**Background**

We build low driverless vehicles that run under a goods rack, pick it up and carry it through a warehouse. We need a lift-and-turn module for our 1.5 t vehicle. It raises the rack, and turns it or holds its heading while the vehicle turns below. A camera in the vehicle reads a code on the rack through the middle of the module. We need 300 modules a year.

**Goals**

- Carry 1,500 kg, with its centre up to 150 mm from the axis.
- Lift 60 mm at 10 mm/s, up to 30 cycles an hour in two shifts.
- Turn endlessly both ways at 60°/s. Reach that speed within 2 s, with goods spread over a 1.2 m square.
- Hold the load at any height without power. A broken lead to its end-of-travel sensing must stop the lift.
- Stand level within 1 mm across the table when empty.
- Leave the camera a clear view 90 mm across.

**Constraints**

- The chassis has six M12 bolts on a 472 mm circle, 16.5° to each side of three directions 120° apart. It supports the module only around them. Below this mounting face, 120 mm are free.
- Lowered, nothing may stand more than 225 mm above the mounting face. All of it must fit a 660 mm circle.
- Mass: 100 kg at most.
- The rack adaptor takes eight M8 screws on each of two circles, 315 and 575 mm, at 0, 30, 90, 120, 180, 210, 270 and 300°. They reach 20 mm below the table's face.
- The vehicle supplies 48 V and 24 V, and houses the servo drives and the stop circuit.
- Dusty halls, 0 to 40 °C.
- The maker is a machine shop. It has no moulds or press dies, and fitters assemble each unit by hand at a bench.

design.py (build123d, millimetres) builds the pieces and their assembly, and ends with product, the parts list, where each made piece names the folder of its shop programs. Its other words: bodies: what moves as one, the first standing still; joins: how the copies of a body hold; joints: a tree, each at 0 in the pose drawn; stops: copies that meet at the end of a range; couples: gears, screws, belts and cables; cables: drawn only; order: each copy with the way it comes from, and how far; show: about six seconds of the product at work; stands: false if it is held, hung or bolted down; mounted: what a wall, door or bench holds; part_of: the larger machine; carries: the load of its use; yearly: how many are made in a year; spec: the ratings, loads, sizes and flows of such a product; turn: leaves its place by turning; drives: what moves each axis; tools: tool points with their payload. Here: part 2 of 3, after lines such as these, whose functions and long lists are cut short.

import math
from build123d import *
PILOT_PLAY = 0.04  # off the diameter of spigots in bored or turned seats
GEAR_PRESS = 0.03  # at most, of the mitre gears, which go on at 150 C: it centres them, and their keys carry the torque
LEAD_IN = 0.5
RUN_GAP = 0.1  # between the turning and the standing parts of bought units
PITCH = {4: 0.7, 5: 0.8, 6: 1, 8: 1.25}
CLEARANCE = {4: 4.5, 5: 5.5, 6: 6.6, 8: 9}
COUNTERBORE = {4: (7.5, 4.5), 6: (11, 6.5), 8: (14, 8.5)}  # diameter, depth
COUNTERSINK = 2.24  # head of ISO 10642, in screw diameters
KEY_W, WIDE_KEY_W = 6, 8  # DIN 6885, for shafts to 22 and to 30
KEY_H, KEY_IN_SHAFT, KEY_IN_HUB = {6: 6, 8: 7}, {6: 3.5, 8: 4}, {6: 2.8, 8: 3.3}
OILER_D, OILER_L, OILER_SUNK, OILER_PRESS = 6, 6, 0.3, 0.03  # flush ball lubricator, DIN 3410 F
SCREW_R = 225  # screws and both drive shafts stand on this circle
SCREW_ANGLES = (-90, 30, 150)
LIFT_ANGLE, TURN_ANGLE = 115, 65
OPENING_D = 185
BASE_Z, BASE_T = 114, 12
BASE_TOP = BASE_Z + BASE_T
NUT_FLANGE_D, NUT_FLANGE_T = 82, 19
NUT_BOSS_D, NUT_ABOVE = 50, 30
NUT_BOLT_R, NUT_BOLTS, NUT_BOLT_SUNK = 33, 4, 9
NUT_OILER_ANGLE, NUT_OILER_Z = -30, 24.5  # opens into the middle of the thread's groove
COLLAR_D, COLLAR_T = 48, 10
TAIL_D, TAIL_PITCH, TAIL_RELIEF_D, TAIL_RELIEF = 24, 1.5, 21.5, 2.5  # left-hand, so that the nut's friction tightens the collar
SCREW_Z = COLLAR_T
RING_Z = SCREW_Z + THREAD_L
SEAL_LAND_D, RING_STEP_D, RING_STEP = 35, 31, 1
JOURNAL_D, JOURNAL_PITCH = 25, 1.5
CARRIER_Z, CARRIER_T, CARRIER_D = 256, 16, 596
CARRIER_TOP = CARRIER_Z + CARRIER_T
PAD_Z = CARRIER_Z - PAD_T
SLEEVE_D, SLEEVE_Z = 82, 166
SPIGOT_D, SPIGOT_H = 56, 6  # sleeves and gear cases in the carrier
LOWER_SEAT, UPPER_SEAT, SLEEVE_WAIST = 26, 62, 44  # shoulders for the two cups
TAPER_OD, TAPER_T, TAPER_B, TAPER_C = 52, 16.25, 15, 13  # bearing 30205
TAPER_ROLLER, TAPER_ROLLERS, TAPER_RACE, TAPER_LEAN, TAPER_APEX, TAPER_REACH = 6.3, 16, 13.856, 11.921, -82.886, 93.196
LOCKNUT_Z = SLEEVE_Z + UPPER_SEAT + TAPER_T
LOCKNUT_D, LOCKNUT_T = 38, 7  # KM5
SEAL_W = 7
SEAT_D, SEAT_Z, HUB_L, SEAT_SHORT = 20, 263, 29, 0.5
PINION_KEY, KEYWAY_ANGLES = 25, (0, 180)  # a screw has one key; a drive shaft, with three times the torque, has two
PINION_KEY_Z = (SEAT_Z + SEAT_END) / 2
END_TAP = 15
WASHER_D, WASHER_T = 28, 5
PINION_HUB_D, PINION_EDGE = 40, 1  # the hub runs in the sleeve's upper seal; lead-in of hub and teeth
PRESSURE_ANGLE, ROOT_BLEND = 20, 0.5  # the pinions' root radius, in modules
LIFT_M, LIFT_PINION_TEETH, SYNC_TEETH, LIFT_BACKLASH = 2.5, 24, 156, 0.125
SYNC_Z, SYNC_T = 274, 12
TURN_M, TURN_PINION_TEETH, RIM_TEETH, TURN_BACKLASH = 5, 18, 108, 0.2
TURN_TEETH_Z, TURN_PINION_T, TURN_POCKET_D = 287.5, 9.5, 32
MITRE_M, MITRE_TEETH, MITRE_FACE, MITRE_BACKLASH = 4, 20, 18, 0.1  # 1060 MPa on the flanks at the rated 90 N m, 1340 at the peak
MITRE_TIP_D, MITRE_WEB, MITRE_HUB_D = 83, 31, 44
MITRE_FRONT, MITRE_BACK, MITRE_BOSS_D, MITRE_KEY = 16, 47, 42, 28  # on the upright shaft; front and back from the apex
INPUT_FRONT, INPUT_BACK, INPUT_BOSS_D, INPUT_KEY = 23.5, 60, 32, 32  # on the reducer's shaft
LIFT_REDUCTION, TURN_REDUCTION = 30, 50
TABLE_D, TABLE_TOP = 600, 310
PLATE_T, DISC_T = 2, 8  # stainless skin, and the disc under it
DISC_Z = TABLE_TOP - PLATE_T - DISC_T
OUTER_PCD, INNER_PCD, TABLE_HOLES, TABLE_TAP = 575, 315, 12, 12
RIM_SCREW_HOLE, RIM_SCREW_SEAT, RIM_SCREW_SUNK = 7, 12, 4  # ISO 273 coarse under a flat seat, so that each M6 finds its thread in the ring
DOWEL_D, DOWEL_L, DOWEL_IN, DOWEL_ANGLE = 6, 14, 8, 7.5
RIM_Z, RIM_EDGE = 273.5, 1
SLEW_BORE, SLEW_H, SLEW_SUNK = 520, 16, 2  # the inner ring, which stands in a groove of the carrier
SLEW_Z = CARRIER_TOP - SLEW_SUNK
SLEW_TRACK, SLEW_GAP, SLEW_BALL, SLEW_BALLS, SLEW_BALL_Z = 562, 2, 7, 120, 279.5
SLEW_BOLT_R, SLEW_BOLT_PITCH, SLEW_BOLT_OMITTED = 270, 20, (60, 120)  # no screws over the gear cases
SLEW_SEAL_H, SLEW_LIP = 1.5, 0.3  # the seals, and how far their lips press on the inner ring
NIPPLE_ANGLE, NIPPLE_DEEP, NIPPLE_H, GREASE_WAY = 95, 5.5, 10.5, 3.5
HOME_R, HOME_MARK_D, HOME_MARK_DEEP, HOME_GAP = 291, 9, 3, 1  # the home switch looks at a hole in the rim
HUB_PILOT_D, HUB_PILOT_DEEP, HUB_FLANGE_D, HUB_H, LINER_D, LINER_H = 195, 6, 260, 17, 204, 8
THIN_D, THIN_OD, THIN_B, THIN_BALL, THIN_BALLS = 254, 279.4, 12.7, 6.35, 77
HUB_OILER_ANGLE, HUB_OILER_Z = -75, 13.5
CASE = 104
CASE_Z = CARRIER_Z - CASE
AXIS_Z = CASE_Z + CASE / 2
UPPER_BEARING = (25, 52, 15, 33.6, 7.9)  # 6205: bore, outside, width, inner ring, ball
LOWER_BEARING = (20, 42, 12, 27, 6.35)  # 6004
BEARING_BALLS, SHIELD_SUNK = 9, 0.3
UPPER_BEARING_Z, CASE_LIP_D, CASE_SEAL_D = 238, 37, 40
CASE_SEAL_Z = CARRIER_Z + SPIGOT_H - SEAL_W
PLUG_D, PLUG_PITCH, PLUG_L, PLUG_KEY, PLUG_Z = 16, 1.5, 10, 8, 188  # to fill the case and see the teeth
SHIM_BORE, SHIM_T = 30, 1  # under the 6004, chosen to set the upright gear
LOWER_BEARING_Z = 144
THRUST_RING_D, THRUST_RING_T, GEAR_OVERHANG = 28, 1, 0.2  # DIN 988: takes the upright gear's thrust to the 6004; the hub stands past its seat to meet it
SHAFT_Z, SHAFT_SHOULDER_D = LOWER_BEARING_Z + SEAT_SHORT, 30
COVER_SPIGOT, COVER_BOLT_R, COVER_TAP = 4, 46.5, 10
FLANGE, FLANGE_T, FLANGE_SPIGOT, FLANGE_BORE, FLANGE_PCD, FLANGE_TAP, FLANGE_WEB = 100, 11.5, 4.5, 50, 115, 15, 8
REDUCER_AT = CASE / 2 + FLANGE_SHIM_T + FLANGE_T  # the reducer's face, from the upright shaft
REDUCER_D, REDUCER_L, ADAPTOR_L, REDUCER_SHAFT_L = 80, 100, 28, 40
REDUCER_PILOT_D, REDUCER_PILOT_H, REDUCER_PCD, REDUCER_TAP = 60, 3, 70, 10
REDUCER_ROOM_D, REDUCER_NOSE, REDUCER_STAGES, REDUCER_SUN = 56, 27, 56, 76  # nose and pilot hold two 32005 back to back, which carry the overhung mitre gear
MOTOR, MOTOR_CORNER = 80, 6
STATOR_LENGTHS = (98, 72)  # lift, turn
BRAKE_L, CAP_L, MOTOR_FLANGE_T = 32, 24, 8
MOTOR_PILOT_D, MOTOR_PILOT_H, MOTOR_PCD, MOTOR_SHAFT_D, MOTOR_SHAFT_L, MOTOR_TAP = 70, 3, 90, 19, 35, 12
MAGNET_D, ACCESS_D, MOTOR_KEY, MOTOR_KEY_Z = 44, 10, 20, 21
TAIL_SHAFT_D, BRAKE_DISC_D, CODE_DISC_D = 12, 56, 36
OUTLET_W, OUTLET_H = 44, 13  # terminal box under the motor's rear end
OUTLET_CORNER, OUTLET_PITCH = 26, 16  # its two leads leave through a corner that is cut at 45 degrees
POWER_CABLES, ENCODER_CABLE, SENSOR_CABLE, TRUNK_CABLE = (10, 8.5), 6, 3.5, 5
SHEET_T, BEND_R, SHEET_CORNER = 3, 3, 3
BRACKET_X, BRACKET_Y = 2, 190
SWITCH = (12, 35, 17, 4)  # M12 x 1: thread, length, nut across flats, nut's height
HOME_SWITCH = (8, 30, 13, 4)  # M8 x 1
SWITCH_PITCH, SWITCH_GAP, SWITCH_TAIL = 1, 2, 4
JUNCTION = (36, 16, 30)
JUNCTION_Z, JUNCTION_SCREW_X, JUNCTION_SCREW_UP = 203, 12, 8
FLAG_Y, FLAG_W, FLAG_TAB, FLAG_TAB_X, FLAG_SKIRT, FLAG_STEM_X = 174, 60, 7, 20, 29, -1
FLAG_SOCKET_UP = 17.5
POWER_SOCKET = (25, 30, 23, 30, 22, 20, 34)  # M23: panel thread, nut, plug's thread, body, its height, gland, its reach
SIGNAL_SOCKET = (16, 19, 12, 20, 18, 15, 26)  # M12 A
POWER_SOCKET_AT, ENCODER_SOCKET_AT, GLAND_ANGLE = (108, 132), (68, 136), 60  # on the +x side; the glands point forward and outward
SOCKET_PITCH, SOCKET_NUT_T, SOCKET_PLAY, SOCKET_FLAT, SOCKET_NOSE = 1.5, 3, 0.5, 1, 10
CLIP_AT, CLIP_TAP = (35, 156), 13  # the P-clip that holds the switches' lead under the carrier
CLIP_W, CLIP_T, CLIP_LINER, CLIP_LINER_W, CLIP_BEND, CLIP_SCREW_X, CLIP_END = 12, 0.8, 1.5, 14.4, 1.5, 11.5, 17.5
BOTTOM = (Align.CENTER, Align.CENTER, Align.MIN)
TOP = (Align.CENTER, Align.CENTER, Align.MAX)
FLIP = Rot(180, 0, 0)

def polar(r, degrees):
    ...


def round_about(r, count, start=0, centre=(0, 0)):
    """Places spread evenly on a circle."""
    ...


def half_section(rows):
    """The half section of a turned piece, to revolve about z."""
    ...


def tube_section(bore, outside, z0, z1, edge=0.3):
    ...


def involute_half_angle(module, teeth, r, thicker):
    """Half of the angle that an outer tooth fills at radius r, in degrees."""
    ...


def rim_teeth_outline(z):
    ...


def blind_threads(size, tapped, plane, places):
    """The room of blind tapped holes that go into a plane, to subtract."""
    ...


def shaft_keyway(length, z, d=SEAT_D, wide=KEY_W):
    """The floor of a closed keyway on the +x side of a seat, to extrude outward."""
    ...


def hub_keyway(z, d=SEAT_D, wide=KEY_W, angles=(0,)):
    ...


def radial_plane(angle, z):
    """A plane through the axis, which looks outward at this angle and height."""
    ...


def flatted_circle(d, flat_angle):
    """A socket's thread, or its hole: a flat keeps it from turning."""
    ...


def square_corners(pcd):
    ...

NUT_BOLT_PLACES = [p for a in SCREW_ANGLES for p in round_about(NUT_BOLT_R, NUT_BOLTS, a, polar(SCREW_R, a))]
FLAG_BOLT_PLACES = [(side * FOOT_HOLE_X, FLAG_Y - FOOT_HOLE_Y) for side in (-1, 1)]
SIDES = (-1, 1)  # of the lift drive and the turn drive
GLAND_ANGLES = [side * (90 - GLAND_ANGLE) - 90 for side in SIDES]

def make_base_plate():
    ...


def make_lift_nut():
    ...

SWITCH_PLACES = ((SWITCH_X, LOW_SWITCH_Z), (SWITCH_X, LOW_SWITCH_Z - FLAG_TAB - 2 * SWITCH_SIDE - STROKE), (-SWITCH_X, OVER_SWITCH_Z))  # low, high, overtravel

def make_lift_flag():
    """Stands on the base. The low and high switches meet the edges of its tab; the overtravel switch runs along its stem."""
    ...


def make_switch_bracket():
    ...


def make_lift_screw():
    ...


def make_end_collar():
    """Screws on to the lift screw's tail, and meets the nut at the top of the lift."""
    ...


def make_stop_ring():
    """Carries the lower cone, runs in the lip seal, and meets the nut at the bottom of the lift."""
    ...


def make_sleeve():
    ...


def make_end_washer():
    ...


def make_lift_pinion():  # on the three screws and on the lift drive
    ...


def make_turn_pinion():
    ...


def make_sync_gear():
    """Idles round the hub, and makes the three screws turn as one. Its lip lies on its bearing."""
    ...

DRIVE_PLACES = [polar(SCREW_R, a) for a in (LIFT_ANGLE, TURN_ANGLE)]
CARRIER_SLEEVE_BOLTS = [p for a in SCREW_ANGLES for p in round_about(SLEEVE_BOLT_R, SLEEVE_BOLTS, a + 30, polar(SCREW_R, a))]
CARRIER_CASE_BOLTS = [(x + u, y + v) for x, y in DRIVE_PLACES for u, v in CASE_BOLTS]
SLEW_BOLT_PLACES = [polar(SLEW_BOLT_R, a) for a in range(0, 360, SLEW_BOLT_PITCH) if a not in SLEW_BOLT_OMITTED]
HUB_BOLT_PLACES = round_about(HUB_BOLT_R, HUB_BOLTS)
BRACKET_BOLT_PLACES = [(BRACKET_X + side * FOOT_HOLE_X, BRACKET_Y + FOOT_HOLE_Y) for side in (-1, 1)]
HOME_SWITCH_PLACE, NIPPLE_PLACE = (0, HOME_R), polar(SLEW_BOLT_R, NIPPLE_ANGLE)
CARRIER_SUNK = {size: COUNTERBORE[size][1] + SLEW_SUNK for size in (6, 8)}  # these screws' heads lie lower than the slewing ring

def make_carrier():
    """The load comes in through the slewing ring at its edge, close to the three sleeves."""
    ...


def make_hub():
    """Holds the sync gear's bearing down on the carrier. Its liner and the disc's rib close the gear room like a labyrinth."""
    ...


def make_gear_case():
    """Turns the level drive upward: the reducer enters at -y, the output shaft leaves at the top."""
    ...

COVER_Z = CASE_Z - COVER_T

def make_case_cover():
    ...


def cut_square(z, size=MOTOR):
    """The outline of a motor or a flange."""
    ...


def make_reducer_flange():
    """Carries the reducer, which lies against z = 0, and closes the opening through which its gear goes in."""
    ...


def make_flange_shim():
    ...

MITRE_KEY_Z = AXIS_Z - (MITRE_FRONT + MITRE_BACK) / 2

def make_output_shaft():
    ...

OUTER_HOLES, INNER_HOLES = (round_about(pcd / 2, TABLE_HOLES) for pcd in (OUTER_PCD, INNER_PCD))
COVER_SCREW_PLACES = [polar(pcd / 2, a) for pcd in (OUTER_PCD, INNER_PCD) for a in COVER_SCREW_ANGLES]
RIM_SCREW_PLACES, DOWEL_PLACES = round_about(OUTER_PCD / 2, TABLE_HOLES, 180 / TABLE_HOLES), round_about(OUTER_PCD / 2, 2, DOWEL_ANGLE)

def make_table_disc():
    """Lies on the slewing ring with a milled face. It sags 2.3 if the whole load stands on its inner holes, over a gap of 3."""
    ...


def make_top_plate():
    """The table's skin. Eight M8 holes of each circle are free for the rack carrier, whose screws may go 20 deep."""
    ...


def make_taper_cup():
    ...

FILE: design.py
def make_taper_cone():
    half = math.radians(TAPER_RACE - TAPER_LEAN)  # the roller's own taper
    slope, long = math.tan(math.radians(TAPER_LEAN) - half), 0.68 * TAPER_B
    low, high = TAPER_T - 0.87 * TAPER_B, TAPER_T - 0.19 * TAPER_B  # the raceway lies between two ribs
    r_low, r_high = (low - TAPER_APEX) * slope + 0.05, (high - TAPER_APEX) * slope + 0.05
    cage, flare, wall = (JOURNAL_D + TAPER_OD) / 4 + 0.2 * TAPER_ROLLER, 0.41 * TAPER_B * math.tan(math.radians(TAPER_LEAN)), 0.12 * TAPER_ROLLER
    with BuildPart() as ring:
        with Locations((0, 0, (low + high) / 2)):
            Cone(cage - flare, cage + flare, 0.82 * TAPER_B)
            Cone(cage - flare - wall, cage + flare - wall, 0.82 * TAPER_B, mode=Mode.SUBTRACT)
        with Locations(*[Rot(0, 0, 360 * k / TAPER_ROLLERS) * Pos(0, 0, TAPER_APEX) * Rot(0, TAPER_LEAN, 0) * Pos(0, 0, TAPER_REACH) for k in range(TAPER_ROLLERS)]):
            Cone((TAPER_REACH - long / 2) * math.tan(half), (TAPER_REACH + long / 2) * math.tan(half), long)
        with BuildSketch(Plane.XZ):
            rib = r_high + 0.35 * TAPER_ROLLER
            Polygon((JOURNAL_D / 2, TAPER_T - TAPER_B), (r_low + wall, TAPER_T - TAPER_B), (r_low + wall, low), (r_low, low), (r_high, high), (rib, high), (rib, TAPER_T), (JOURNAL_D / 2, TAPER_T), align=None)
        revolve(axis=Axis.Z)
        fillet(ring.edges().filter_by(GeomType.CIRCLE).group_by(Axis.Z)[-1].sort_by(SortBy.RADIUS)[0], 1)
    return ring.part


def make_ring(bore, outside, width, edge=0.3):
    with BuildPart() as ring:
        revolve(tube_section(bore, outside, 0, width, edge), Axis.Z)
    return ring.part


def make_bearing_rings(bore, outside, width, inner, ball):
    """A deep-groove bearing: the inner ring with its track, and the outer ring with its shields and balls."""
    track = (bore + outside) / 4
    with BuildPart() as inner_ring:
        revolve(tube_section(bore, inner, 0, width), Axis.Z)
        with Locations((0, 0, width / 2)):
            Torus(track, (ball + RUN_GAP) / 2, mode=Mode.SUBTRACT)
    with BuildPart() as outer_ring:
        revolve(tube_section(outside - inner + bore, outside, 0, width), Axis.Z)
        revolve(tube_section(inner + RUN_GAP, outside - 1, SHIELD_SUNK, width - SHIELD_SUNK), Axis.Z)
        with Locations(*[(x, y, width / 2) for x, y in round_about(track, BEARING_BALLS, 90 / BEARING_BALLS)]):
            Sphere(ball / 2)
    return inner_ring.part, outer_ring.part


def race_section(bore, outside, z, height, track, ball, ball_z):
    with BuildSketch(Plane.XZ, mode=Mode.PRIVATE) as race:
        with Locations(((bore + outside) / 4, z + height / 2)):
            Rectangle((outside - bore) / 2, height)
        chamfer(race.vertices(), LEAD_IN)
        with Locations((track / 2, ball_z)):
            Circle(0.52 * ball, mode=Mode.SUBTRACT)
    return race.sketch


def make_balls(track, ball, count, z, cage_w, cage_h, cage_up):
    with BuildPart() as balls:
        with BuildSketch(Plane.XZ):  # the cage
            with Locations((track / 2, z + cage_up * ball)):
                Rectangle(cage_w * ball, cage_h * ball)
        revolve(axis=Axis.Z)
        with Locations((0, 0, z)):
            with PolarLocations(track / 2, count):
                Sphere(ball / 2)
    return balls.part


THIN_TRACK, THIN_GAP = (THIN_D + THIN_OD) / 2, 0.6 * THIN_BALL


def make_thin_ring(bore, outside):
    with BuildPart() as ring:
        revolve(race_section(bore, outside, 0, THIN_B, THIN_TRACK, THIN_BALL, THIN_B / 2), Axis.Z)
    return ring.part


RIM_H = DISC_Z - RIM_Z


def make_slew_inner_ring():
    ball_z = SLEW_BALL_Z - SLEW_Z
    with BuildPart() as ring:
        revolve(race_section(SLEW_BORE, SLEW_TRACK - SLEW_GAP, 0, SLEW_H, SLEW_TRACK, SLEW_BALL, ball_z), Axis.Z)
        with Locations(*SLEW_BOLT_PLACES):
            Hole(6 / 2)
        with Locations(NIPPLE_PLACE):  # the grease way, from below to the track
            Cylinder(GREASE_WAY / 2, ball_z + GREASE_WAY, align=BOTTOM, mode=Mode.SUBTRACT)
        with Locations(radial_plane(NIPPLE_ANGLE, ball_z).offset(SLEW_BOLT_R)):
            Cylinder(GREASE_WAY / 3, SLEW_H, align=BOTTOM, mode=Mode.SUBTRACT)
    return ring.part


def make_slew_outer_ring():
    """The table's black rim: track and inner teeth are cut on this one ring."""
    bore, teeth_z, top = SLEW_TRACK + SLEW_GAP, TURN_TEETH_Z - RIM_Z, Plane.XY.offset(RIM_H)
    with BuildPart() as ring:
        revolve(half_section([(bore, 0, LEAD_IN), (TABLE_D, 0, RIM_EDGE), (TABLE_D, RIM_H, RIM_EDGE), (SLEW_BORE, RIM_H), (SLEW_BORE, teeth_z), (bore, teeth_z)]), Axis.Z)
        with Locations((0, 0, SLEW_BALL_Z - RIM_Z)):
            Torus(SLEW_TRACK / 2, 0.52 * SLEW_BALL, mode=Mode.SUBTRACT)
        add(blind_threads(8, TABLE_TAP, top, OUTER_HOLES), mode=Mode.SUBTRACT)
        add(blind_threads(6, TABLE_TAP, top, RIM_SCREW_PLACES), mode=Mode.SUBTRACT)
        with Locations(*[(x, y, RIM_H) for x, y in DOWEL_PLACES]):
            CounterSinkHole(DOWEL_D / 2, DOWEL_D / 2 + LEAD_IN, DOWEL_IN, 90)
        with Locations(HOME_SWITCH_PLACE):
            Cylinder(HOME_MARK_D / 2, HOME_MARK_DEEP, align=BOTTOM, mode=Mode.SUBTRACT)
        extrude(rim_teeth_outline(0), RIM_H, dir=(0, 0, 1), mode=Mode.SUBTRACT)
    return ring.part


def make_lip_seal(shaft, outside):
    """The air side lies on z = 0."""
    r, room = shaft / 2, (outside - shaft) / 2
    ring = [(0.93, 0), (1, 0.1), (1, 0.9), (0.93, 1), (0.76, 1), (0.72, 0.95), (0.72, 0.28)]
    lip = [(0.3, 0.28), (0.25, 0.42), (0.3, 0.56), (0.3, 0.76), (0.36, 0.8), (0.36, 0.88), (0.3, 0.95), (0.23, 0.95), (0, 0.72), (0.205, 0.28), (0.22, 0)]
    with BuildPart() as seal:
        with BuildSketch(Plane.XZ):
            Polygon(*[(r + a * room, b * SEAL_W) for a, b in ring], *[(r + a * SEAL_W, b * SEAL_W) for a, b in lip], align=None)
            with Locations((r + 0.34 * SEAL_W, 0.66 * SEAL_W)):
                Circle(0.07 * SEAL_W)  # the garter spring
        revolve(axis=Axis.Z)
    return seal.part


def make_locknut():
    with BuildPart() as nut:
        revolve(half_section([(JOURNAL_D, 0), (LOCKNUT_D - 6, 0), (LOCKNUT_D, 1.5), (LOCKNUT_D, LOCKNUT_T, LEAD_IN), (JOURNAL_D, LOCKNUT_T)]), Axis.Z)
        with PolarLocations(LOCKNUT_D / 2, 4):
            Box(4, 5, LOCKNUT_T, align=BOTTOM, mode=Mode.SUBTRACT)
    return nut.part


def make_key(length, wide=KEY_W):
    with BuildPart() as key:
        with BuildSketch():
            SlotOverall(length, wide)
        extrude(amount=KEY_H[wide])
        chamfer(key.edges().group_by(Axis.Z)[0] + key.edges().group_by(Axis.Z)[-1], 0.3)
    return key.part


def make_dowel():
    with BuildPart() as pin:
        Cylinder(DOWEL_D / 2, DOWEL_L, align=BOTTOM)
        chamfer(pin.edges().filter_by(GeomType.CIRCLE), DOWEL_D / 10)
    return pin.part


def make_mitre_gear(bore, front, back, boss, key_w):
    """The pitch cone's apex is the origin, the hub points to -z, and a tooth and the keyway stand on +x."""
    cone = MITRE_M * MITRE_TEETH / math.sqrt(2)  # from the apex to the heel, and the radius of the back cone
    toe, back_teeth = 1 - MITRE_FACE / cone, 2 * cone / MITRE_M

    def on_heel(above_pitch, scale=1):
        return math.sqrt(2) * (cone + above_pitch) * scale, (above_pitch - cone) * scale / math.sqrt(2)

    def gap_at(scale):
        radii = (cone * math.cos(math.radians(PRESSURE_ANGLE)), cone, cone + 1.2 * MITRE_M)
        halves = [180 / back_teeth - involute_half_angle(MITRE_M, back_teeth, r, -MITRE_BACKLASH) for r in radii]
        flank = [polar(r, a) for r, a in zip((cone - 1.25 * MITRE_M, *radii), (halves[0], *halves))]
        sides = [[Vector(u / math.sqrt(2), side * v, (u - 2 * cone) / math.sqrt(2)) * scale for u, v in flank] for side in (1, -1)]
        edges = [e for s in sides for e in (Edge.make_line(*s[:2]), Edge.make_three_point_arc(*s[1:]))]
        return Face(Wire(edges + [Edge.make_line(sides[0][k], sides[1][k]) for k in (0, -1)]))

    gap = Solid.make_loft([gap_at(scale).outer_wire() for scale in (toe - 0.05, 1.05)], ruled=True)
    heel_foot, toe_foot = on_heel(-2 * MITRE_M), (2 * (math.sqrt(2) * cone * toe - MITRE_WEB), -MITRE_WEB)
    tip = [on_heel(MITRE_M, toe), on_heel(MITRE_M, MITRE_TIP_D / on_heel(MITRE_M)[0]), on_heel(MITRE_TIP_D / math.sqrt(2) - cone)]
    with BuildPart() as gear:
        revolve(half_section([(bore, -front, LEAD_IN), (boss, -front, LEAD_IN), (boss, -MITRE_WEB), toe_foot, *tip, heel_foot, (MITRE_HUB_D, heel_foot[1]), (MITRE_HUB_D, -back, LEAD_IN), (bore, -back, LEAD_IN)]), Axis.Z)
        with PolarLocations(0, MITRE_TEETH, 180 / MITRE_TEETH):
            add(gap, mode=Mode.SUBTRACT)
        extrude(hub_keyway(-back, bore, key_w), back, mode=Mode.SUBTRACT)
    return gear.part


# ---- Bought drives: the mounting face lies on z = 0, the shaft points to +z, and +y is down in the product
INPUT_KEY_Z = REDUCER_AT - (INPUT_FRONT + INPUT_BACK) / 2


def make_reducer_case():
    with BuildPart() as case:
        Cylinder((REDUCER_D - 1) / 2, REDUCER_L, align=TOP)
        Cylinder((REDUCER_PILOT_D - PILOT_PLAY) / 2, REDUCER_PILOT_H, align=BOTTOM)
        chamfer(case.edges().sort_by(Axis.Z)[-1], LEAD_IN)
        add(blind_threads(6, REDUCER_TAP, Plane.XY, square_corners(REDUCER_PCD)), mode=Mode.SUBTRACT)
        extrude(cut_square(-REDUCER_L), ADAPTOR_L)
        Hole((JOURNAL_D + RUN_GAP) / 2)
        with Locations((0, 0, -REDUCER_NOSE)):
            Cylinder(REDUCER_ROOM_D / 2, REDUCER_SUN - REDUCER_NOSE + RUN_GAP, align=TOP, mode=Mode.SUBTRACT)
        with Locations((0, 0, -REDUCER_L)):
            Cylinder(MAGNET_D / 2 + 1, REDUCER_L - REDUCER_NOSE, align=BOTTOM, mode=Mode.SUBTRACT)
            Cylinder(MOTOR_PILOT_D / 2, MOTOR_PILOT_H + 1, align=BOTTOM, mode=Mode.SUBTRACT)
        add(blind_threads(5, MOTOR_TAP, -Plane.XY.offset(-REDUCER_L), square_corners(MOTOR_PCD)), mode=Mode.SUBTRACT)
    return case.part


def make_reducer_output():
    """The planet carrier with its keyed shaft."""
    shoulder = REDUCER_AT - INPUT_BACK
    with BuildPart() as shaft:
        revolve(half_section([(0, -REDUCER_STAGES), (REDUCER_ROOM_D - RUN_GAP, -REDUCER_STAGES), (REDUCER_ROOM_D - RUN_GAP, -REDUCER_NOSE - RUN_GAP), (JOURNAL_D, -REDUCER_NOSE - RUN_GAP), (JOURNAL_D, shoulder), (SEAT_D, shoulder), (SEAT_D, REDUCER_SHAFT_L, LEAD_IN), (0, REDUCER_SHAFT_L)]), Axis.Z)
        extrude(shaft_keyway(INPUT_KEY, INPUT_KEY_Z), KEY_W, mode=Mode.SUBTRACT)
        add(blind_threads(6, END_TAP, Plane.XY.offset(REDUCER_SHAFT_L), [(0, 0)]), mode=Mode.SUBTRACT)
    return shaft.part


def make_reducer_input():
    """The sun shaft, with a keyed bore for the motor's shaft."""
    mouth, floor, end = MOTOR_PILOT_H + 3 - REDUCER_L, MOTOR_SHAFT_L + 1 - REDUCER_L, -REDUCER_STAGES - RUN_GAP
    with BuildPart() as hub:
        revolve(half_section([(0, floor), (MOTOR_SHAFT_D, floor), (MOTOR_SHAFT_D, mouth, LEAD_IN), (MAGNET_D, mouth), (MAGNET_D, -REDUCER_SUN), (REDUCER_ROOM_D - RUN_GAP, -REDUCER_SUN), (REDUCER_ROOM_D - RUN_GAP, end), (0, end)]), Axis.Z)
        extrude(hub_keyway(mouth, MOTOR_SHAFT_D), floor - mouth, mode=Mode.SUBTRACT)
    return hub.part


def make_motor_stator(long):
    with BuildPart() as stator:
        extrude(cut_square(0), -long)
        Cylinder((MOTOR_PILOT_D - PILOT_PLAY) / 2, MOTOR_PILOT_H, align=BOTTOM)
        chamfer(stator.edges().sort_by(Axis.Z)[-1], LEAD_IN)
        with Locations(*square_corners(MOTOR_PCD)):
            Hole(CLEARANCE[5] / 2)
        with BuildSketch(Plane.XY.offset(-MOTOR_FLANGE_T)):  # scallops for the screws
            with Locations(*square_corners(MOTOR_PCD + MOTOR / 4)):
                RectangleRounded(MOTOR / 3, MOTOR / 3, ACCESS_D / 2)
        extrude(amount=-long, mode=Mode.SUBTRACT)
        Hole((MOTOR_SHAFT_D + RUN_GAP) / 2)
        with Locations((0, 0, -2 * MOTOR_FLANGE_T)):
            Cylinder(MAGNET_D / 2 + 0.5, long - 3 * MOTOR_FLANGE_T, align=TOP, mode=Mode.SUBTRACT)
    return stator.part


def make_motor_rotor(long):
    """Shaft, magnets, brake disc and the encoder's code disc."""
    brake, cap = -long - MOTOR_FLANGE_T, -long - BRAKE_L - MOTOR_FLANGE_T
    with BuildPart() as rotor:
        revolve(half_section([(0, MOTOR_SHAFT_L), (MOTOR_SHAFT_D, MOTOR_SHAFT_L, LEAD_IN), (MOTOR_SHAFT_D, brake), (TAIL_SHAFT_D, brake), (TAIL_SHAFT_D, cap), (0, cap)]), Axis.Z)
        for d, z, thick in ((MAGNET_D, -2 * MOTOR_FLANGE_T - RUN_GAP, long - 3 * MOTOR_FLANGE_T - 2 * RUN_GAP), (BRAKE_DISC_D, brake + 4, 4), (CODE_DISC_D, cap + 2, 2)):
            with Locations((0, 0, z)):
                Cylinder(d / 2, thick, align=TOP)
        extrude(shaft_keyway(MOTOR_KEY, MOTOR_KEY_Z, MOTOR_SHAFT_D), KEY_W, mode=Mode.SUBTRACT)
    return rotor.part


def make_motor_brake():
    with BuildPart() as brake:
        extrude(cut_square(0), -BRAKE_L)
        with Locations(*square_corners(MOTOR_PCD)):
            Hole(ACCESS_D / 2)
        CounterBoreHole(TAIL_SHAFT_D / 2 + 1, BRAKE_DISC_D / 2 + 1, MOTOR_FLANGE_T + 2 * RUN_GAP)
    return brake.part


OUTLET_Y, OUTLET_Z = (MOTOR + OUTLET_H) / 2, BRAKE_L / 2


def outlet_face(side):
    """The terminal box's cut corner, on the motor's outer side. Its x points outward."""
    return Plane((side * (OUTLET_W - OUTLET_CORNER) / 2, OUTLET_Y, OUTLET_Z - OUTLET_CORNER / 2), x_dir=(side, 0, -1), z_dir=(side, 0, 1))


def make_motor_encoder(side, power_cable):
    """The rear cap, with the terminal box that grips both leads."""
    with BuildPart() as cap:
        with BuildSketch(Plane.XY.offset(-CAP_L)) as box:
            with Locations((0, OUTLET_Y)):
                Rectangle(OUTLET_W, OUTLET_H)
            fillet(box.vertices().group_by(Axis.Y)[-1], 3)
        extrude(amount=CAP_L + OUTLET_Z)
        split(bisect_by=outlet_face(side), keep=Keep.BOTTOM)
        with Locations(outlet_face(side)):
            for x, d in ((OUTLET_PITCH / 2, power_cable), (-OUTLET_PITCH / 2, ENCODER_CABLE)):
                with Locations((x, 0)):
                    Cylinder(d / 2 + RUN_GAP, 8, align=TOP, mode=Mode.SUBTRACT)
        extrude(cut_square(0), -CAP_L)
        with Locations(*square_corners(MOTOR_PCD)):
            Hole(ACCESS_D / 2)
        Cylinder(CODE_DISC_D / 2 + 6, CAP_L / 2, align=TOP, mode=Mode.SUBTRACT)
    return cap.part


# ---- Bought switches, sockets and fasteners
def make_switch(d, long):
    """An inductive switch: its sensing face lies on z = 0, the lead leaves at -z."""
    with BuildPart() as switch:
        Cylinder(d / 2, long - SWITCH_TAIL, align=TOP)
        Cylinder(d / 2 - 1, long, align=TOP)
        chamfer(switch.edges().sort_by(Axis.Z)[-1], LEAD_IN)
    return switch.part


def make_nut(thread, flats, height):
    with BuildPart() as nut:
        with BuildSketch():
            RegularPolygon(flats / 2, 6, major_radius=False)
            Circle(thread / 2, mode=Mode.SUBTRACT)
        extrude(amount=height)
    return nut.part


def make_junction():
    """Gathers the four switch leads into one. Its back lies on y = 0."""
    with BuildPart() as box:
        Box(*JUNCTION, align=(Align.CENTER, Align.MIN, Align.CENTER))
        fillet(box.edges().filter_by(Axis.Y), 2)
        with Locations(Plane.XZ):
            with Locations((-JUNCTION_SCREW_X, JUNCTION_SCREW_UP), (JUNCTION_SCREW_X, JUNCTION_SCREW_UP)):
                Hole(CLEARANCE[4] / 2)
    return box.part


def socket_nose(panel):
    """Where a socket's panel thread ends, and where its plug's thread ends."""
    return -panel - SOCKET_NUT_T - 1, -panel - SOCKET_NUT_T - 1 - SOCKET_NOSE


def gland_mouth(sizes, angled):
    *_, high, _, reach = sizes
    return Plane((reach, 0, high / 2), z_dir=(1, 0, 0)) if angled else Plane.XY.offset(reach)


def make_socket_shell(sizes, panel, angled):
    """A closed bulkhead socket on its lead's end. The body stands on z = 0, its gland grips the lead, and the plug comes from -z."""
    thread, _, plug, body, high, gland, reach = sizes
    shank, nose = socket_nose(panel)
    with BuildPart() as shell:
        Cylinder(body / 2, high, align=BOTTOM)
        chamfer(shell.edges().sort_by(Axis.Z)[-1], 1)
        with Locations(gland_mouth(sizes, angled)):
            Cylinder(0.4 * gland, reach, align=TOP)
        with BuildSketch(gland_mouth(sizes, angled).offset(-1)):
            RegularPolygon(gland / 2, 6)
        extrude(amount=-6)
        extrude(flatted_circle(thread, 180), shank)
        Cylinder(plug / 2, -nose, align=TOP)
        Cylinder(plug / 2 - 1.5, -nose, align=TOP, mode=Mode.SUBTRACT)
    return shell.part


def make_socket_insert(sizes, panel, pins):
    r, nose = sizes[2] / 2 - 1.5, socket_nose(panel)[1] + LEAD_IN
    with BuildPart() as insert:
        Cylinder(r + 0.02, panel, align=TOP)
        Cylinder(r - 0.3, -nose, align=TOP)
        with Locations((0, 0, nose)):
            with Locations(*round_about(0.62 * r, pins, 180 / pins)):
                Cylinder(r / 9, 9, align=BOTTOM, mode=Mode.SUBTRACT)
            with Locations((r - 0.3, 0)):
                Box(r / 5, r / 5, 9, align=BOTTOM, mode=Mode.SUBTRACT)  # the coding key
    return insert.part


CLIP_AXIS, CLIP_LEGS = TRUNK_CABLE / 2 + CLIP_LINER + CLIP_T, 2 * CLIP_T + 0.2


def make_clip_band():
    """The lead runs along y above the origin, and the screw stands at +x."""
    r, bend, upper = CLIP_AXIS - CLIP_T / 2, CLIP_BEND + CLIP_T / 2, CLIP_LEGS - CLIP_T / 2
    fall = math.degrees(math.asin((CLIP_AXIS - upper - bend) / (r + bend)))
    bend_x = polar(r + bend, fall)[0]
    with BuildPart() as band:
        with BuildLine(Plane.XZ) as path:
            Line((CLIP_END, CLIP_T / 2), (0, CLIP_T / 2))
            CenterArc((0, CLIP_AXIS), r, -90, -270 - fall)
            CenterArc((bend_x, upper + bend), bend, 180 - fall, 90 + fall)
            Line((bend_x, upper), (CLIP_END, upper))
        with BuildSketch(Plane((CLIP_END, 0, CLIP_T / 2), (0, 1, 0), (-1, 0, 0))):
            Rectangle(CLIP_W, CLIP_T)
        sweep(path=path.line)
        with Locations((CLIP_SCREW_X, 0)):
            Hole(CLEARANCE[5] / 2)
        fillet(band.edges().filter_by(Axis.Z).group_by(Axis.X)[-1], 0.4 * CLIP_W)
    return band.part


def make_clip_liner():
    with BuildPart() as liner:
        with BuildSketch(Plane.YZ) as channel:  # grips the band's edges
            with Locations((0, CLIP_LINER / 2)):
                Rectangle(CLIP_LINER_W, 2 * CLIP_T + CLIP_LINER)
            with Locations((0, CLIP_T / 2)):
                Rectangle(CLIP_W + 0.1, CLIP_T + 0.1, mode=Mode.SUBTRACT)
            with Locations((0, -0.5)):
                Rectangle(CLIP_W - 4, 1.2, mode=Mode.SUBTRACT)
        extrude(amount=3.6)
        revolve(channel.sketch, Axis((0, 0, CLIP_AXIS), (0, 1, 0)), 272)
        split(bisect_by=Plane.XY)
    return liner.part


def make_taper_plug():
    with BuildPart() as plug:
        Cylinder(PLUG_D / 2, PLUG_L, align=TOP)
        chamfer(plug.edges().filter_by(GeomType.CIRCLE), 0.6 * PLUG_PITCH)
        with BuildSketch():
            RegularPolygon(PLUG_KEY / 2, 6, major_radius=False)
        extrude(amount=-PLUG_L / 2, mode=Mode.SUBTRACT)
    return plug.part


def make_oiler():
    """Its face lies on z = 0, and a sprung ball shuts its mouth."""
    d = OILER_D + OILER_PRESS
    with BuildPart() as oiler:
        revolve(half_section([(0, -OILER_L), (d, -OILER_L, LEAD_IN), (d, 0), (d / 2, 0), (d / 2, -1.5), (0, -1.5)]), Axis.Z)
        with Locations((0, 0, -1.7)):
            Sphere(1.4)
        with Locations((0, 0, -OILER_L)):
            Cylinder(d / 4, OILER_L / 2, align=BOTTOM, mode=Mode.SUBTRACT)
    return oiler.part


def make_grease_nipple():
    with BuildPart() as nipple:
        Cylinder(3, NIPPLE_DEEP, align=TOP)
        chamfer(nipple.edges().group_by(Axis.Z)[0], 0.6)
        with BuildSketch():
            RegularPolygon(3.5, 6, major_radius=False, rotation=30)
        extrude(amount=3)
        revolve(half_section([(0, 3), (6, 3), (4.9, 4.4), (4.9, 5.8), (6.5, 6.8), (6.5, 7.9), (3.2, NIPPLE_H), (0, NIPPLE_H)]), Axis.Z)
        with Locations((0, 0, NIPPLE_H)):
            Cylinder(1, 1, mode=Mode.SUBTRACT)
            with Locations((0, 0, -0.9)):
                Sphere(0.9)  # the ball that closes it
        with Locations((0, 0, -NIPPLE_DEEP)):
            Cylinder(1.25, NIPPLE_DEEP + 3, align=BOTTOM, mode=Mode.SUBTRACT)
    return nipple.part


SOCKET_KEY = {4: 3, 5: 4, 6: 5, 8: 6}


def screw_from(size, length, head, top, key):
    with BuildPart() as screw:
        revolve(half_section([(0, -length), (size, -length, 0.6), *head, (0, top)]), Axis.Z)
        with BuildSketch(Plane.XY.offset(top)):
            RegularPolygon(key / 2, 6, major_radius=False)
        extrude(amount=-0.4 * size, mode=Mode.SUBTRACT)
    return screw.part


def make_cap_screw(size, length):
    head = {4: 7, 5: 8.5, 6: 10, 8: 13}[size]
    return screw_from(size, length, [(size, 0), (head, 0), (head, size, size / 12)], size, SOCKET_KEY[size])


def make_countersunk_screw(size, length):
    return screw_from(size, length, [(size, (1 - COUNTERSINK) * size / 2), (COUNTERSINK * size, 0)], 0, SOCKET_KEY[size] - (1 if size > 4 else 0.5))


def make_button_screw(size, length):
    head, high = {5: 9.5, 6: 10.5, 8: 14}[size], 0.55 * size
    with BuildPart() as screw:
        with BuildSketch(Plane.XZ):
            with BuildLine():
                Polyline((0.35 * size, high), (0, high), (0, -length), (size / 2 - 0.6, -length), (size / 2, 0.6 - length), (size / 2, 0), (head / 2, 0), (head / 2, 0.15 * high))
                RadiusArc((head / 2, 0.15 * high), (0.35 * size, high), -size)
            make_face()
        revolve(axis=Axis.Z)
        with BuildSketch(Plane.XY.offset(high)):
            RegularPolygon((SOCKET_KEY[size] - 1) / 2, 6, major_radius=False)
        extrude(amount=-0.35 * size, mode=Mode.SUBTRACT)
    return screw.part


# ---- Places
TO_BACK, TO_FRONT = Rot(-90, 0, 0), Rot(90, 0, 0)  # a piece's +z toward +y, or toward -y
POSTS = [Rot(0, 0, a) * Pos(SCREW_R, 0, 0) for a in SCREW_ANGLES]
DRIVES = [Pos(*p) for p in DRIVE_PLACES]
MITRE_PITCH = 360 / MITRE_TEETH
SHAFT_TURNS = (180 / LIFT_PINION_TEETH, TURN_ANGLE - 180 / TURN_PINION_TEETH)  # each pinion's teeth stand in their ring's gaps
SHAFTS = [drive * Rot(0, 0, turn) for drive, turn in zip(DRIVES, SHAFT_TURNS)]
REDUCERS = [drive * Pos(0, -REDUCER_AT, AXIS_Z) * TO_BACK for drive in DRIVES]
INPUTS = [reducer * Rot(0, 0, MITRE_PITCH / 2 - turn) for reducer, turn in zip(REDUCERS, SHAFT_TURNS)]
MOTORS = [reducer * Pos(0, 0, -REDUCER_L) for reducer in REDUCERS]
BRAKES = [motor * Pos(0, 0, -long) for motor, long in zip(MOTORS, STATOR_LENGTHS)]
ENCODERS = [brake * Pos(0, 0, -BRAKE_L) for brake in BRAKES]
KEYED = POSTS + SHAFTS
PINION_KEYS = KEYED + [shaft * Rot(0, 0, KEYWAY_ANGLES[1]) for shaft in SHAFTS]
POWER_SOCKETS, ENCODER_SOCKETS = ([Pos(side * x, y, BASE_TOP) * Rot(0, 0, angle) for side, angle in zip(SIDES, GLAND_ANGLES)] for x, y in (POWER_SOCKET_AT, ENCODER_SOCKET_AT))
SWITCH_SOCKET = Pos(0, FLAG_Y - SHEET_T, BASE_TOP + FLAG_SOCKET_UP) * TO_FRONT
SWITCHES = [Pos(x, FLAG_Y + SWITCH_GAP, z) * TO_FRONT for x, z in SWITCH_PLACES]
HOME = Pos(*HOME_SWITCH_PLACE, RIM_Z - HOME_GAP)

JUNCTION_PLACE = Pos(BRACKET_X, BRACKET_Y + SHEET_T, JUNCTION_Z)
CLIP = Pos(*CLIP_AT, PAD_Z) * Rot(0, 180, 0)
OILERS = [post * Rot(0, 0, NUT_OILER_ANGLE) * Pos(NUT_BOSS_D / 2 - OILER_SUNK, 0, BASE_TOP + NUT_OILER_Z) * Rot(0, 90, 0) for post in POSTS]
OILERS += [Rot(0, 0, HUB_OILER_ANGLE) * Pos(OPENING_D / 2 + OILER_SUNK, 0, CARRIER_TOP + HUB_OILER_Z) * Rot(0, -90, 0)]


def up(z):
    return Pos(0, 0, z)


def key_at(z, d=SEAT_D, wide=KEY_W):
    return Pos(d / 2 - KEY_IN_SHAFT[wide], 0, z) * Rot(0, 90, 0)


if __name__ == "__main__":
    nut, screw, collar, stop_ring, sleeve = make_lift_nut(), make_lift_screw(), make_end_collar(), make_stop_ring(), make_sleeve()
    cup, cone, locknut = make_taper_cup(), make_taper_cone(), make_locknut()
    screw_seal, pinion_seal, case_seal = make_lip_seal(SEAL_LAND_D, TAPER_OD), make_lip_seal(PINION_HUB_D, SPIGOT_D), make_lip_seal(JOURNAL_D, CASE_SEAL_D)
    pinion, washer, oiler, dowel, plug = make_lift_pinion(), make_end_washer(), make_oiler(), make_dowel(), make_taper_plug()
    pinion_key, mitre_key, input_key, motor_key = make_key(PINION_KEY), make_key(MITRE_KEY, WIDE_KEY_W), make_key(INPUT_KEY), make_key(MOTOR_KEY)
    case, cover, shaft, flange, flange_shim = make_gear_case(), make_case_cover(), make_output_shaft(), make_reducer_flange(), make_flange_shim()
    mitre = make_mitre_gear(JOURNAL_D, MITRE_FRONT, MITRE_BACK, MITRE_BOSS_D, WIDE_KEY_W)
    input_mitre = make_mitre_gear(SEAT_D - GEAR_PRESS, INPUT_FRONT, INPUT_BACK, INPUT_BOSS_D, KEY_W)
    upper_inner, upper_outer = make_bearing_rings(*UPPER_BEARING)
    lower_inner, lower_outer = make_bearing_rings(*LOWER_BEARING)
    shim, thrust_ring = make_ring(SHIM_BORE, LOWER_BEARING[1], SHIM_T, 0.1), make_ring(SEAT_D + RUN_GAP, THRUST_RING_D, THRUST_RING_T, 0.1)
    reducer_case, reducer_output, reducer_input, brake = make_reducer_case(), make_reducer_output(), make_reducer_input(), make_motor_brake()
    slew_seal = make_ring(SLEW_TRACK - SLEW_GAP - 2 * SLEW_LIP, SLEW_TRACK + SLEW_GAP, SLEW_SEAL_H)
    switch, switch_nut = make_switch(*SWITCH[:2]), make_nut(SWITCH[0], *SWITCH[2:])
    power_shell, encoder_shell = (make_socket_shell(sizes, BASE_T, True) for sizes in (POWER_SOCKET, SIGNAL_SOCKET))
    power_insert, encoder_insert = make_socket_insert(POWER_SOCKET, BASE_T, 4), make_socket_insert(SIGNAL_SOCKET, BASE_T, 8)
    power_nut, signal_nut = (make_nut(*sizes[:2], SOCKET_NUT_T) for sizes in (POWER_SOCKET, SIGNAL_SOCKET))
    m4x16, m4x25, m5x16, m8x20 = (make_cap_screw(*size) for size in ((4, 16), (4, 25), (5, 16), (8, 20)))
    m6x16, m6x20, m6x25, m6x30 = (make_cap_screw(6, length) for length in (16, 20, 25, 30))
    sunk_m6x16, sunk_m6x30 = (make_countersunk_screw(6, length) for length in (16, 30))
    button_m5, button_m6, button_m8, m4_nut = make_button_screw(5, 12), make_button_screw(6, 12), make_button_screw(8, 20), make_nut(4, 7, 5)
    taper_places = [post * place for post in POSTS for place in (up(SLEEVE_Z + LOWER_SEAT) * FLIP, up(SLEEVE_Z + UPPER_SEAT))]
    washer_places = [place * up(SEAT_Z + HUB_L) for place in KEYED] + [place * up(REDUCER_AT - INPUT_FRONT) for place in INPUTS]
    junction_screws = [JUNCTION_PLACE * Pos(side * JUNCTION_SCREW_X, 0, JUNCTION_SCREW_UP) * TO_BACK for side in (-1, 1)]

    assembly = Compound(children=[
        up(BASE_Z) * make_base_plate(),  # Base plate-1
        *[post * up(BASE_TOP) * nut for post in POSTS],  # Lift nut
        *[Pos(*p, BASE_TOP + NUT_FLANGE_T - NUT_BOLT_SUNK) * m6x20 for p in NUT_BOLT_PLACES],  # Nut screw
        *[place * oiler for place in OILERS],  # Lubricator
        Pos(0, FLAG_Y, BASE_TOP) * make_lift_flag(),  # Lift flag-1
        *[Pos(*p, BASE_TOP + SHEET_T) * button_m5 for p in FLAG_BOLT_PLACES],  # Bracket screw
        *[Pos(*p, CARRIER_Z - SHEET_T) * FLIP * button_m5 for p in BRACKET_BOLT_PLACES],  # Bracket screw
        CLIP * Pos(CLIP_SCREW_X, 0, CLIP_LEGS) * button_m5,  # Bracket screw-5
        *[place * power_shell for place in POWER_SOCKETS],  # Power socket
        *[place * power_insert for place in POWER_SOCKETS],  # Power socket insert
        *[place * up(-BASE_T - SOCKET_NUT_T) * power_nut for place in POWER_SOCKETS],  # Power socket nut
        *[place * encoder_shell for place in ENCODER_SOCKETS],  # Encoder socket
        *[place * encoder_insert for place in ENCODER_SOCKETS],  # Encoder socket insert
        SWITCH_SOCKET * make_socket_shell(SIGNAL_SOCKET, SHEET_T, False),  # Signal socket-1
        SWITCH_SOCKET * make_socket_insert(SIGNAL_SOCKET, SHEET_T, 8),  # Signal socket insert-1
        *[place * up(-BASE_T - SOCKET_NUT_T) * signal_nut for place in ENCODER_SOCKETS],  # Socket nut
        SWITCH_SOCKET * up(-SHEET_T - SOCKET_NUT_T) * signal_nut,  # Socket nut-3
        *[post * up(SCREW_Z) * screw for post in POSTS],  # Lift screw
        *[post * collar for post in POSTS],  # End collar
        *[post * up(RING_Z) * stop_ring for post in POSTS],  # Stop ring
        *[post * up(SLEEVE_Z) * sleeve for post in POSTS],  # Sleeve
        *[post * up(SLEEVE_Z) * screw_seal for post in POSTS],  # Sleeve seal
        *[place * cup for place in taper_places],  # Taper bearing cup
        *[place * cone for place in taper_places],  # Taper bearing cone
        *[post * up(LOCKNUT_Z) * locknut for post in POSTS],  # Locknut
        up(CARRIER_Z) * make_carrier(),  # Carrier-1
        *[post * up(CARRIER_TOP) * FLIP * pinion_seal for post in POSTS],  # Pinion seal
        *[Pos(*p, CARRIER_TOP - CARRIER_SUNK[6]) * m6x30 for p in CARRIER_SLEEVE_BOLTS],  # Sleeve screw
        *[Pos(*p, CARRIER_TOP - CARRIER_SUNK[8]) * m8x20 for p in CARRIER_CASE_BOLTS],  # Case screw
        *[drive * up(CASE_Z) * case for drive in DRIVES],  # Gear case
        *[drive * Pos(-CASE / 2, 0, PLUG_Z) * Rot(0, -90, 0) * plug for drive in DRIVES],  # Fill plug
        *[drive * up(COVER_Z) * cover for drive in DRIVES],  # Case cover
        *[drive * Pos(*p, COVER_Z + COUNTERBORE[4][1]) * FLIP * m4x16 for drive in DRIVES for p in square_corners(2 * COVER_BOLT_R)],  # Cover screw
        *[drive * up(CASE_SEAL_Z + SEAL_W) * FLIP * case_seal for drive in DRIVES],  # Case seal
        *[drive * up(UPPER_BEARING_Z) * upper_outer for drive in DRIVES],  # Upper bearing outer ring
        *[drive * up(UPPER_BEARING_Z) * upper_inner for drive in DRIVES],  # Upper bearing inner ring
        *[drive * up(LOWER_BEARING_Z) * lower_outer for drive in DRIVES],  # Lower bearing outer ring
        *[drive * up(LOWER_BEARING_Z) * lower_inner for drive in DRIVES],  # Lower bearing inner ring
        *[drive * up(LOWER_BEARING_Z - SHIM_T) * shim for drive in DRIVES],  # Shim
        *[place * up(SHAFT_Z) * shaft for place in SHAFTS],  # Output shaft
        *[place * up(AXIS_Z) * mitre for place in SHAFTS],  # Mitre gear
        *[place * up(LOWER_BEARING_Z + LOWER_BEARING[2]) * thrust_ring for place in SHAFTS],  # Thrust ring
        *[place * key_at(MITRE_KEY_Z, JOURNAL_D, WIDE_KEY_W) * mitre_key for place in SHAFTS],  # Mitre key
        *[place * up(REDUCER_AT) * input_mitre for place in INPUTS],  # Input mitre gear
        *[place * key_at(INPUT_KEY_Z) * input_key for place in INPUTS],  # Input key
        *[place * key_at(PINION_KEY_Z) * pinion_key for place in PINION_KEYS],  # Pinion key
        *[place * up(SEAT_Z) * pinion for place in KEYED[:4]],  # Lift pinion
        SHAFTS[1] * up(SEAT_Z) * make_turn_pinion(),  # Turn pinion-1
        *[place * washer for place in washer_places],  # End washer
        *[place * up(WASHER_T) * sunk_m6x16 for place in washer_places],  # End screw
        *[place * flange for place in REDUCERS],  # Reducer flange
        *[place * up(FLANGE_T) * flange_shim for place in REDUCERS],  # Flange shim
        *[place * Pos(*p) * FLIP * m6x25 for place in REDUCERS for p in square_corners(FLANGE_PCD)],  # Flange screw
        REDUCERS[0] * reducer_case,  # Lift reducer-1
        INPUTS[0] * reducer_output,  # Lift reducer output-1
        REDUCERS[0] * reducer_input,  # Lift reducer input-1
        REDUCERS[1] * reducer_case,  # Turn reducer-1
        INPUTS[1] * reducer_output,  # Turn reducer output-1
        REDUCERS[1] * reducer_input,  # Turn reducer input-1
        *[place * Pos(*p, FLANGE_WEB) * m6x16 for place in REDUCERS for p in square_corners(REDUCER_PCD)],  # Reducer screw
        MOTORS[0] * make_motor_stator(STATOR_LENGTHS[0]),  # Lift motor-1
        MOTORS[0] * make_motor_rotor(STATOR_LENGTHS[0]),  # Lift motor rotor-1
        BRAKES[0] * brake,  # Lift motor brake-1
        ENCODERS[0] * make_motor_encoder(SIDES[0], POWER_CABLES[0]),  # Lift motor encoder-1
        MOTORS[1] * make_motor_stator(STATOR_LENGTHS[1]),  # Turn motor-1
        MOTORS[1] * make_motor_rotor(STATOR_LENGTHS[1]),  # Turn motor rotor-1
        BRAKES[1] * brake,  # Turn motor brake-1
        ENCODERS[1] * make_motor_encoder(SIDES[1], POWER_CABLES[1]),  # Turn motor encoder-1
        *[place * key_at(MOTOR_KEY_Z, MOTOR_SHAFT_D) * motor_key for place in MOTORS],  # Motor key
        *[place * Pos(*p, -MOTOR_FLANGE_T) * FLIP * m5x16 for place in MOTORS for p in square_corners(MOTOR_PCD)],  # Motor screw
        Pos(BRACKET_X, BRACKET_Y, CARRIER_Z) * FLIP * make_switch_bracket(),  # Switch bracket-1
        *[place * switch for place in SWITCHES],  # Proximity sensor
        *[Pos(x, y, z) * TO_BACK * switch_nut for x, z in SWITCH_PLACES for y in (BRACKET_Y - SWITCH[3], BRACKET_Y + SHEET_T)],  # Sensor nut
        HOME * make_switch(*HOME_SWITCH[:2]),  # Home sensor-1
        Pos(*HOME_SWITCH_PLACE, CARRIER_Z - HOME_SWITCH[3]) * make_nut(HOME_SWITCH[0], *HOME_SWITCH[2:]),  # Home sensor nut-1
        JUNCTION_PLACE * make_junction(),  # Junction box-1
        *[place * up(JUNCTION[1]) * m4x25 for place in junction_screws],  # Junction screw
        *[place * up(-SHEET_T) * FLIP * m4_nut for place in junction_screws],  # Junction nut
        CLIP * make_clip_band(),  # P-clip band-1
        CLIP * make_clip_liner(),  # P-clip liner-1
        up(CARRIER_TOP) * make_hub(),  # Hub-1
        *[Pos(*p, CARRIER_TOP + HUB_H) * sunk_m6x30 for p in HUB_BOLT_PLACES],  # Hub screw
        up(CARRIER_TOP) * make_thin_ring(THIN_D, THIN_TRACK - THIN_GAP),  # Sync bearing inner ring-1
        up(CARRIER_TOP) * make_thin_ring(THIN_TRACK + THIN_GAP, THIN_OD),  # Sync bearing outer ring-1
        up(CARRIER_TOP) * make_balls(THIN_TRACK, THIN_BALL, THIN_BALLS, THIN_B / 2, 0.35, 0.8, 0.2),  # Sync bearing balls-1
        up(SYNC_Z) * make_sync_gear(),  # Sync gear-1
        up(SLEW_Z) * make_slew_inner_ring(),  # Slewing bearing inner ring-1
        up(RIM_Z) * make_slew_outer_ring(),  # Slewing bearing outer ring-1
        up(SLEW_BALL_Z) * make_balls(SLEW_TRACK, SLEW_BALL, SLEW_BALLS, 0, 0.1, 0.4, 0),  # Slewing bearing balls-1
        *[up(z) * slew_seal for z in (RIM_Z + LEAD_IN, SLEW_Z + SLEW_H - LEAD_IN - SLEW_SEAL_H)],  # Slewing bearing seal
        *[Pos(*p, CARRIER_Z + COUNTERBORE[6][1]) * FLIP * m6x20 for p in SLEW_BOLT_PLACES],  # Slewing screw
        Pos(*NIPPLE_PLACE, CARRIER_Z) * FLIP * make_grease_nipple(),  # Grease nipple-1
        *[Pos(*p, DISC_Z - DOWEL_IN) * dowel for p in DOWEL_PLACES],  # Table dowel
        up(DISC_Z) * make_table_disc(),  # Table disc-1
        *[Pos(*p, DISC_Z + DISC_T - RIM_SCREW_SUNK) * button_m6 for p in RIM_SCREW_PLACES],  # Disc screw
        up(TABLE_TOP - PLATE_T) * make_top_plate(),  # Top plate-1
        *[Pos(*p, TABLE_TOP) * button_m8 for p in COVER_SCREW_PLACES],  # Table screw
    ])


# ---- The product
def copies(piece, *numbers):
    return [f"{piece}-{n}" for n in numbers or (1,)]


def run(piece, first, count):
    return copies(piece, *range(first, first + count))


def thread(male, d, pitch, start, end):
    return {"male": male, "d": d, "pitch": pitch, "from": list(start), "to": list(end)}


def tapped(size, places, z0, z1):
    return [thread(False, size, PITCH[size], (*p, z0), (*p, z1)) for p in places]


def made(folder, material, finish, *threads):
    return {"folder": folder, "material": material, "finish": finish, **({"threads": list(threads)} if threads else {})}


def bought(name, material, finish, grams, *threads):
    return {"bought": name, "material": material, "finish": finish, "grams": grams, **({"threads": list(threads)} if threads else {})}


def drive_pieces(axis, ratio, watts, torque, amps, grams):
    reducer = f"two-stage planetary reducer, size 80, {ratio}:1, 120 N m rated, 190 N m peak, reinforced output on tapered rollers for 5 kN radial"
    motor = f"servo motor 48 V {watts} W {amps} A, 3000 rpm, {torque} N m, 80 frame, with 24 V spring brake and 17-bit encoder"
    return {
        f"{axis} reducer": bought(reducer, "steel", "black paint", 1600, *tapped(6, square_corners(REDUCER_PCD), 0, -REDUCER_TAP), *tapped(5, square_corners(MOTOR_PCD), -REDUCER_L, MOTOR_TAP - REDUCER_L)),
        f"{axis} reducer output": bought(reducer, "hardened steel", "ground steel", 700, *tapped(6, [(0, 0)], REDUCER_SHAFT_L, REDUCER_SHAFT_L - END_TAP)),
        f"{axis} reducer input": bought(reducer, "hardened steel", "ground steel", 300),
        f"{axis} motor": bought(motor, "aluminium", "black paint", grams[0]),
        f"{axis} motor rotor": bought(motor, "steel", "ground steel", grams[1]),
        f"{axis} motor brake": bought(motor, "steel", "black paint", 650),
        f"{axis} motor encoder": bought(motor, "aluminium", "black paint", 250),
    }


def panel_thread(sizes, panel):
    return thread(True, sizes[0], SOCKET_PITCH, (0, 0, socket_nose(panel)[0]), (0, 0, 0))


def switch_thread(sizes):
    return thread(True, sizes[0], SWITCH_PITCH, (0, 0, SWITCH_TAIL - sizes[1]), (0, 0, 0))


def nut_thread(size, pitch, height):
    return thread(False, size, pitch, (0, 0, 0), (0, 0, height))


TAPER_NAME = "taper roller bearing 30205, 25 x 52 x 16.25"
THIN_NAME = "thin section bearing 254 x 279.4 x 12.7, four-point, 37 kN"
SLEW_NAME = "sealed four-point slewing ring 520 x 600 x 30 with 108 inner teeth of module 5, static 240 kN"
POWER_NAME = "bulkhead power connector M23, 4 pins, angled, with cable gland, 30 A"
ENCODER_NAME = "bulkhead connector M12 A, 8 pins, angled, with cable gland, 30 V, 2 A"
SIGNAL_NAME = "bulkhead connector M12 A, 8 pins, straight, with cable gland, 30 V, 2 A"
CLIP_NAME = "P-clip 5 mm, band 12 wide, rubber-lined steel, M5"
BLACK = "blackened steel"

PIECES = {
    "Base plate": made("base_plate", "structural steel S355", "gloss black paint"),
    "Lift nut": made("lift_nut", "phosphor bronze", "#d8ac52 bronze"),
    "Lift flag": made("lift_flag", "structural steel S355", "black paint"),
    "Lift screw": made("lift_screw", "alloy steel 42CrMo4", BLACK, thread(True, TAIL_D, TAIL_PITCH, (0, 0, -COLLAR_T), (0, 0, -TAIL_RELIEF))),
    "End collar": made("end_collar", "steel C45", BLACK, nut_thread(TAIL_D, TAIL_PITCH, COLLAR_T)),
    "Stop ring": made("stop_ring", "alloy steel 42CrMo4", BLACK),
    "Sleeve": made("sleeve", "aluminium 6061-T6", "bright aluminium"),
    "Carrier": made("carrier", "aluminium 6061-T6", "gloss black paint", thread(False, HOME_SWITCH[0], SWITCH_PITCH, (*HOME_SWITCH_PLACE, 0), (*HOME_SWITCH_PLACE, CARRIER_T))),
    "Gear case": made("gear_case", "aluminium 6061-T6", "aluminium"),
    "Case cover": made("case_cover", "aluminium 6061-T6", "aluminium"),
    "Reducer flange": made("reducer_flange", "aluminium 6061-T6", "black paint"),
    "Flange shim": made("flange_shim", "stainless steel 304", "stainless steel"),
    "Output shaft": made("output_shaft", "alloy steel 42CrMo4", "ground steel"),
    "Lift pinion": made("lift_pinion", "case-hardening steel 16MnCr5", "steel"),
    "Turn pinion": made("turn_pinion", "case-hardening steel 16MnCr5", "steel"),
    "End washer": made("end_washer", "free-cutting steel 11SMnPb30", BLACK),
    "Switch bracket": made("switch_bracket", "structural steel S355", "black paint"),
    "Hub": made("hub", "aluminium 6061-T6", "black paint"),
    "Sync gear": made("sync_gear", "alloy steel 42CrMo4", "steel"),
    "Table disc": made("table_disc", "aluminium 6061-T6", "black paint"),
    "Top plate": made("top_plate", "stainless steel 304", "brushed stainless steel"),
    **drive_pieces("Lift", LIFT_REDUCTION, 1000, 3.18, 26, (2200, 950)),
    **drive_pieces("Turn", TURN_REDUCTION, 400, 1.27, 11, (1450, 650)),
    "Mitre gear": bought("case-hardened straight mitre gear, module 4, 20 teeth, bore 25 with keyway", "hardened steel", "ground steel", 530),
    "Input mitre gear": bought("case-hardened straight mitre gear, module 4, 20 teeth, bore 20 with keyway", "hardened steel", "ground steel", 600),
    "Taper bearing cup": bought(TAPER_NAME, "bearing steel 100Cr6", "ground steel", 50),
    "Taper bearing cone": bought(TAPER_NAME, "bearing steel 100Cr6", "ground steel", 100),
    "Upper bearing outer ring": {"bought": "BEARING 6205"},
    "Upper bearing inner ring": {"bought": "BEARING 6205"},
    "Lower bearing outer ring": {"bought": "BEARING 6004"},
    "Lower bearing inner ring": {"bought": "BEARING 6004"},
    "Sync bearing inner ring": bought(THIN_NAME, "bearing steel", "ground steel", 309),
    "Sync bearing outer ring": bought(THIN_NAME, "bearing steel", "ground steel", 324),
    "Sync bearing balls": bought(THIN_NAME, "steel balls in a brass cage", "brass", 92),
    "Slewing bearing inner ring": bought(SLEW_NAME, "hardened steel", BLACK, 4000, *tapped(6, SLEW_BOLT_PLACES, 0, SLEW_H)),
    "Slewing bearing outer ring": bought(SLEW_NAME, "hardened steel", BLACK, 8450, *tapped(8, OUTER_HOLES, RIM_H, RIM_H - TABLE_TAP), *tapped(6, RIM_SCREW_PLACES, RIM_H, RIM_H - TABLE_TAP)),
    "Slewing bearing balls": bought(SLEW_NAME, "bearing steel", "ground steel", 180),
    "Slewing bearing seal": bought(SLEW_NAME, "rubber NBR", "black rubber", 7),
    "Sleeve seal": bought("rotary shaft seal 35 x 52 x 7, type A, nbr", "rubber", "black rubber", 18),
    "Pinion seal": bought("rotary shaft seal 40 x 56 x 7, type A, nbr", "rubber", "black rubber", 19),
    "Case seal": bought("rotary shaft seal 25 x 40 x 7, type A, nbr", "rubber", "black rubber", 12),
    "Locknut": bought("self-locking bearing nut KM5, M25 x 1.5", "steel", "steel", 30, nut_thread(JOURNAL_D, JOURNAL_PITCH, LOCKNUT_T)),
    "Shim": bought("shim ring 30 x 42 x 1, steel, DIN 988", "steel", "steel", 5.3),
    "Thrust ring": bought("shim ring 20 x 28 x 1, steel, DIN 988", "steel", "steel", 2.4),
    "Mitre key": bought("parallel key DIN6885 A 8 x 7 x 28, steel C45", "steel C45", "bright steel", 11.5),
    "Input key": bought("parallel key DIN6885 A 6 x 6 x 32, steel C45", "steel C45", "bright steel", 8.7),
    "Motor key": bought("parallel key DIN6885 A 6 x 6 x 20, steel C45", "steel C45", "bright steel", 5.3),
    "Pinion key": bought("parallel key DIN6885 A 6 x 6 x 25, steel C45", "steel C45", "bright steel", 6.7),
    "Grease nipple": bought("grease nipple M6, DIN 71412 A, straight", "zinc steel", "zinc steel", 3.1, thread(True, 6, 1, (0, 0, -NIPPLE_DEEP), (0, 0, 0))),
    "Lubricator": bought("press-in ball lubricator 6 x 6, DIN 3410 F", "brass", "brass", 1.2),
    "Fill plug": bought("taper screw plug DIN906 M16x1.5, steel, hexagon socket 8", "mild steel S235", BLACK, 12.3, {**thread(True, PLUG_D, PLUG_PITCH, (0, 0, 0), (0, 0, -PLUG_L)), "taper": "1:16"}),
    "Proximity sensor": bought("inductive proximity sensor M12 x 1, 24 V PNP with NO and NC outputs, 4 mm range", "brass, nickel plated", "nickel", 20, switch_thread(SWITCH)),
    "Sensor nut": bought("hex lock nut M12x1, 17 across flats, 4 high", "brass, nickel plated", "nickel", 4, nut_thread(SWITCH[0], SWITCH_PITCH, SWITCH[3])),
    "Home sensor": bought("inductive proximity sensor M8 x 1, 24 V PNP, 2 mm range", "brass, nickel plated", "nickel", 9, switch_thread(HOME_SWITCH)),
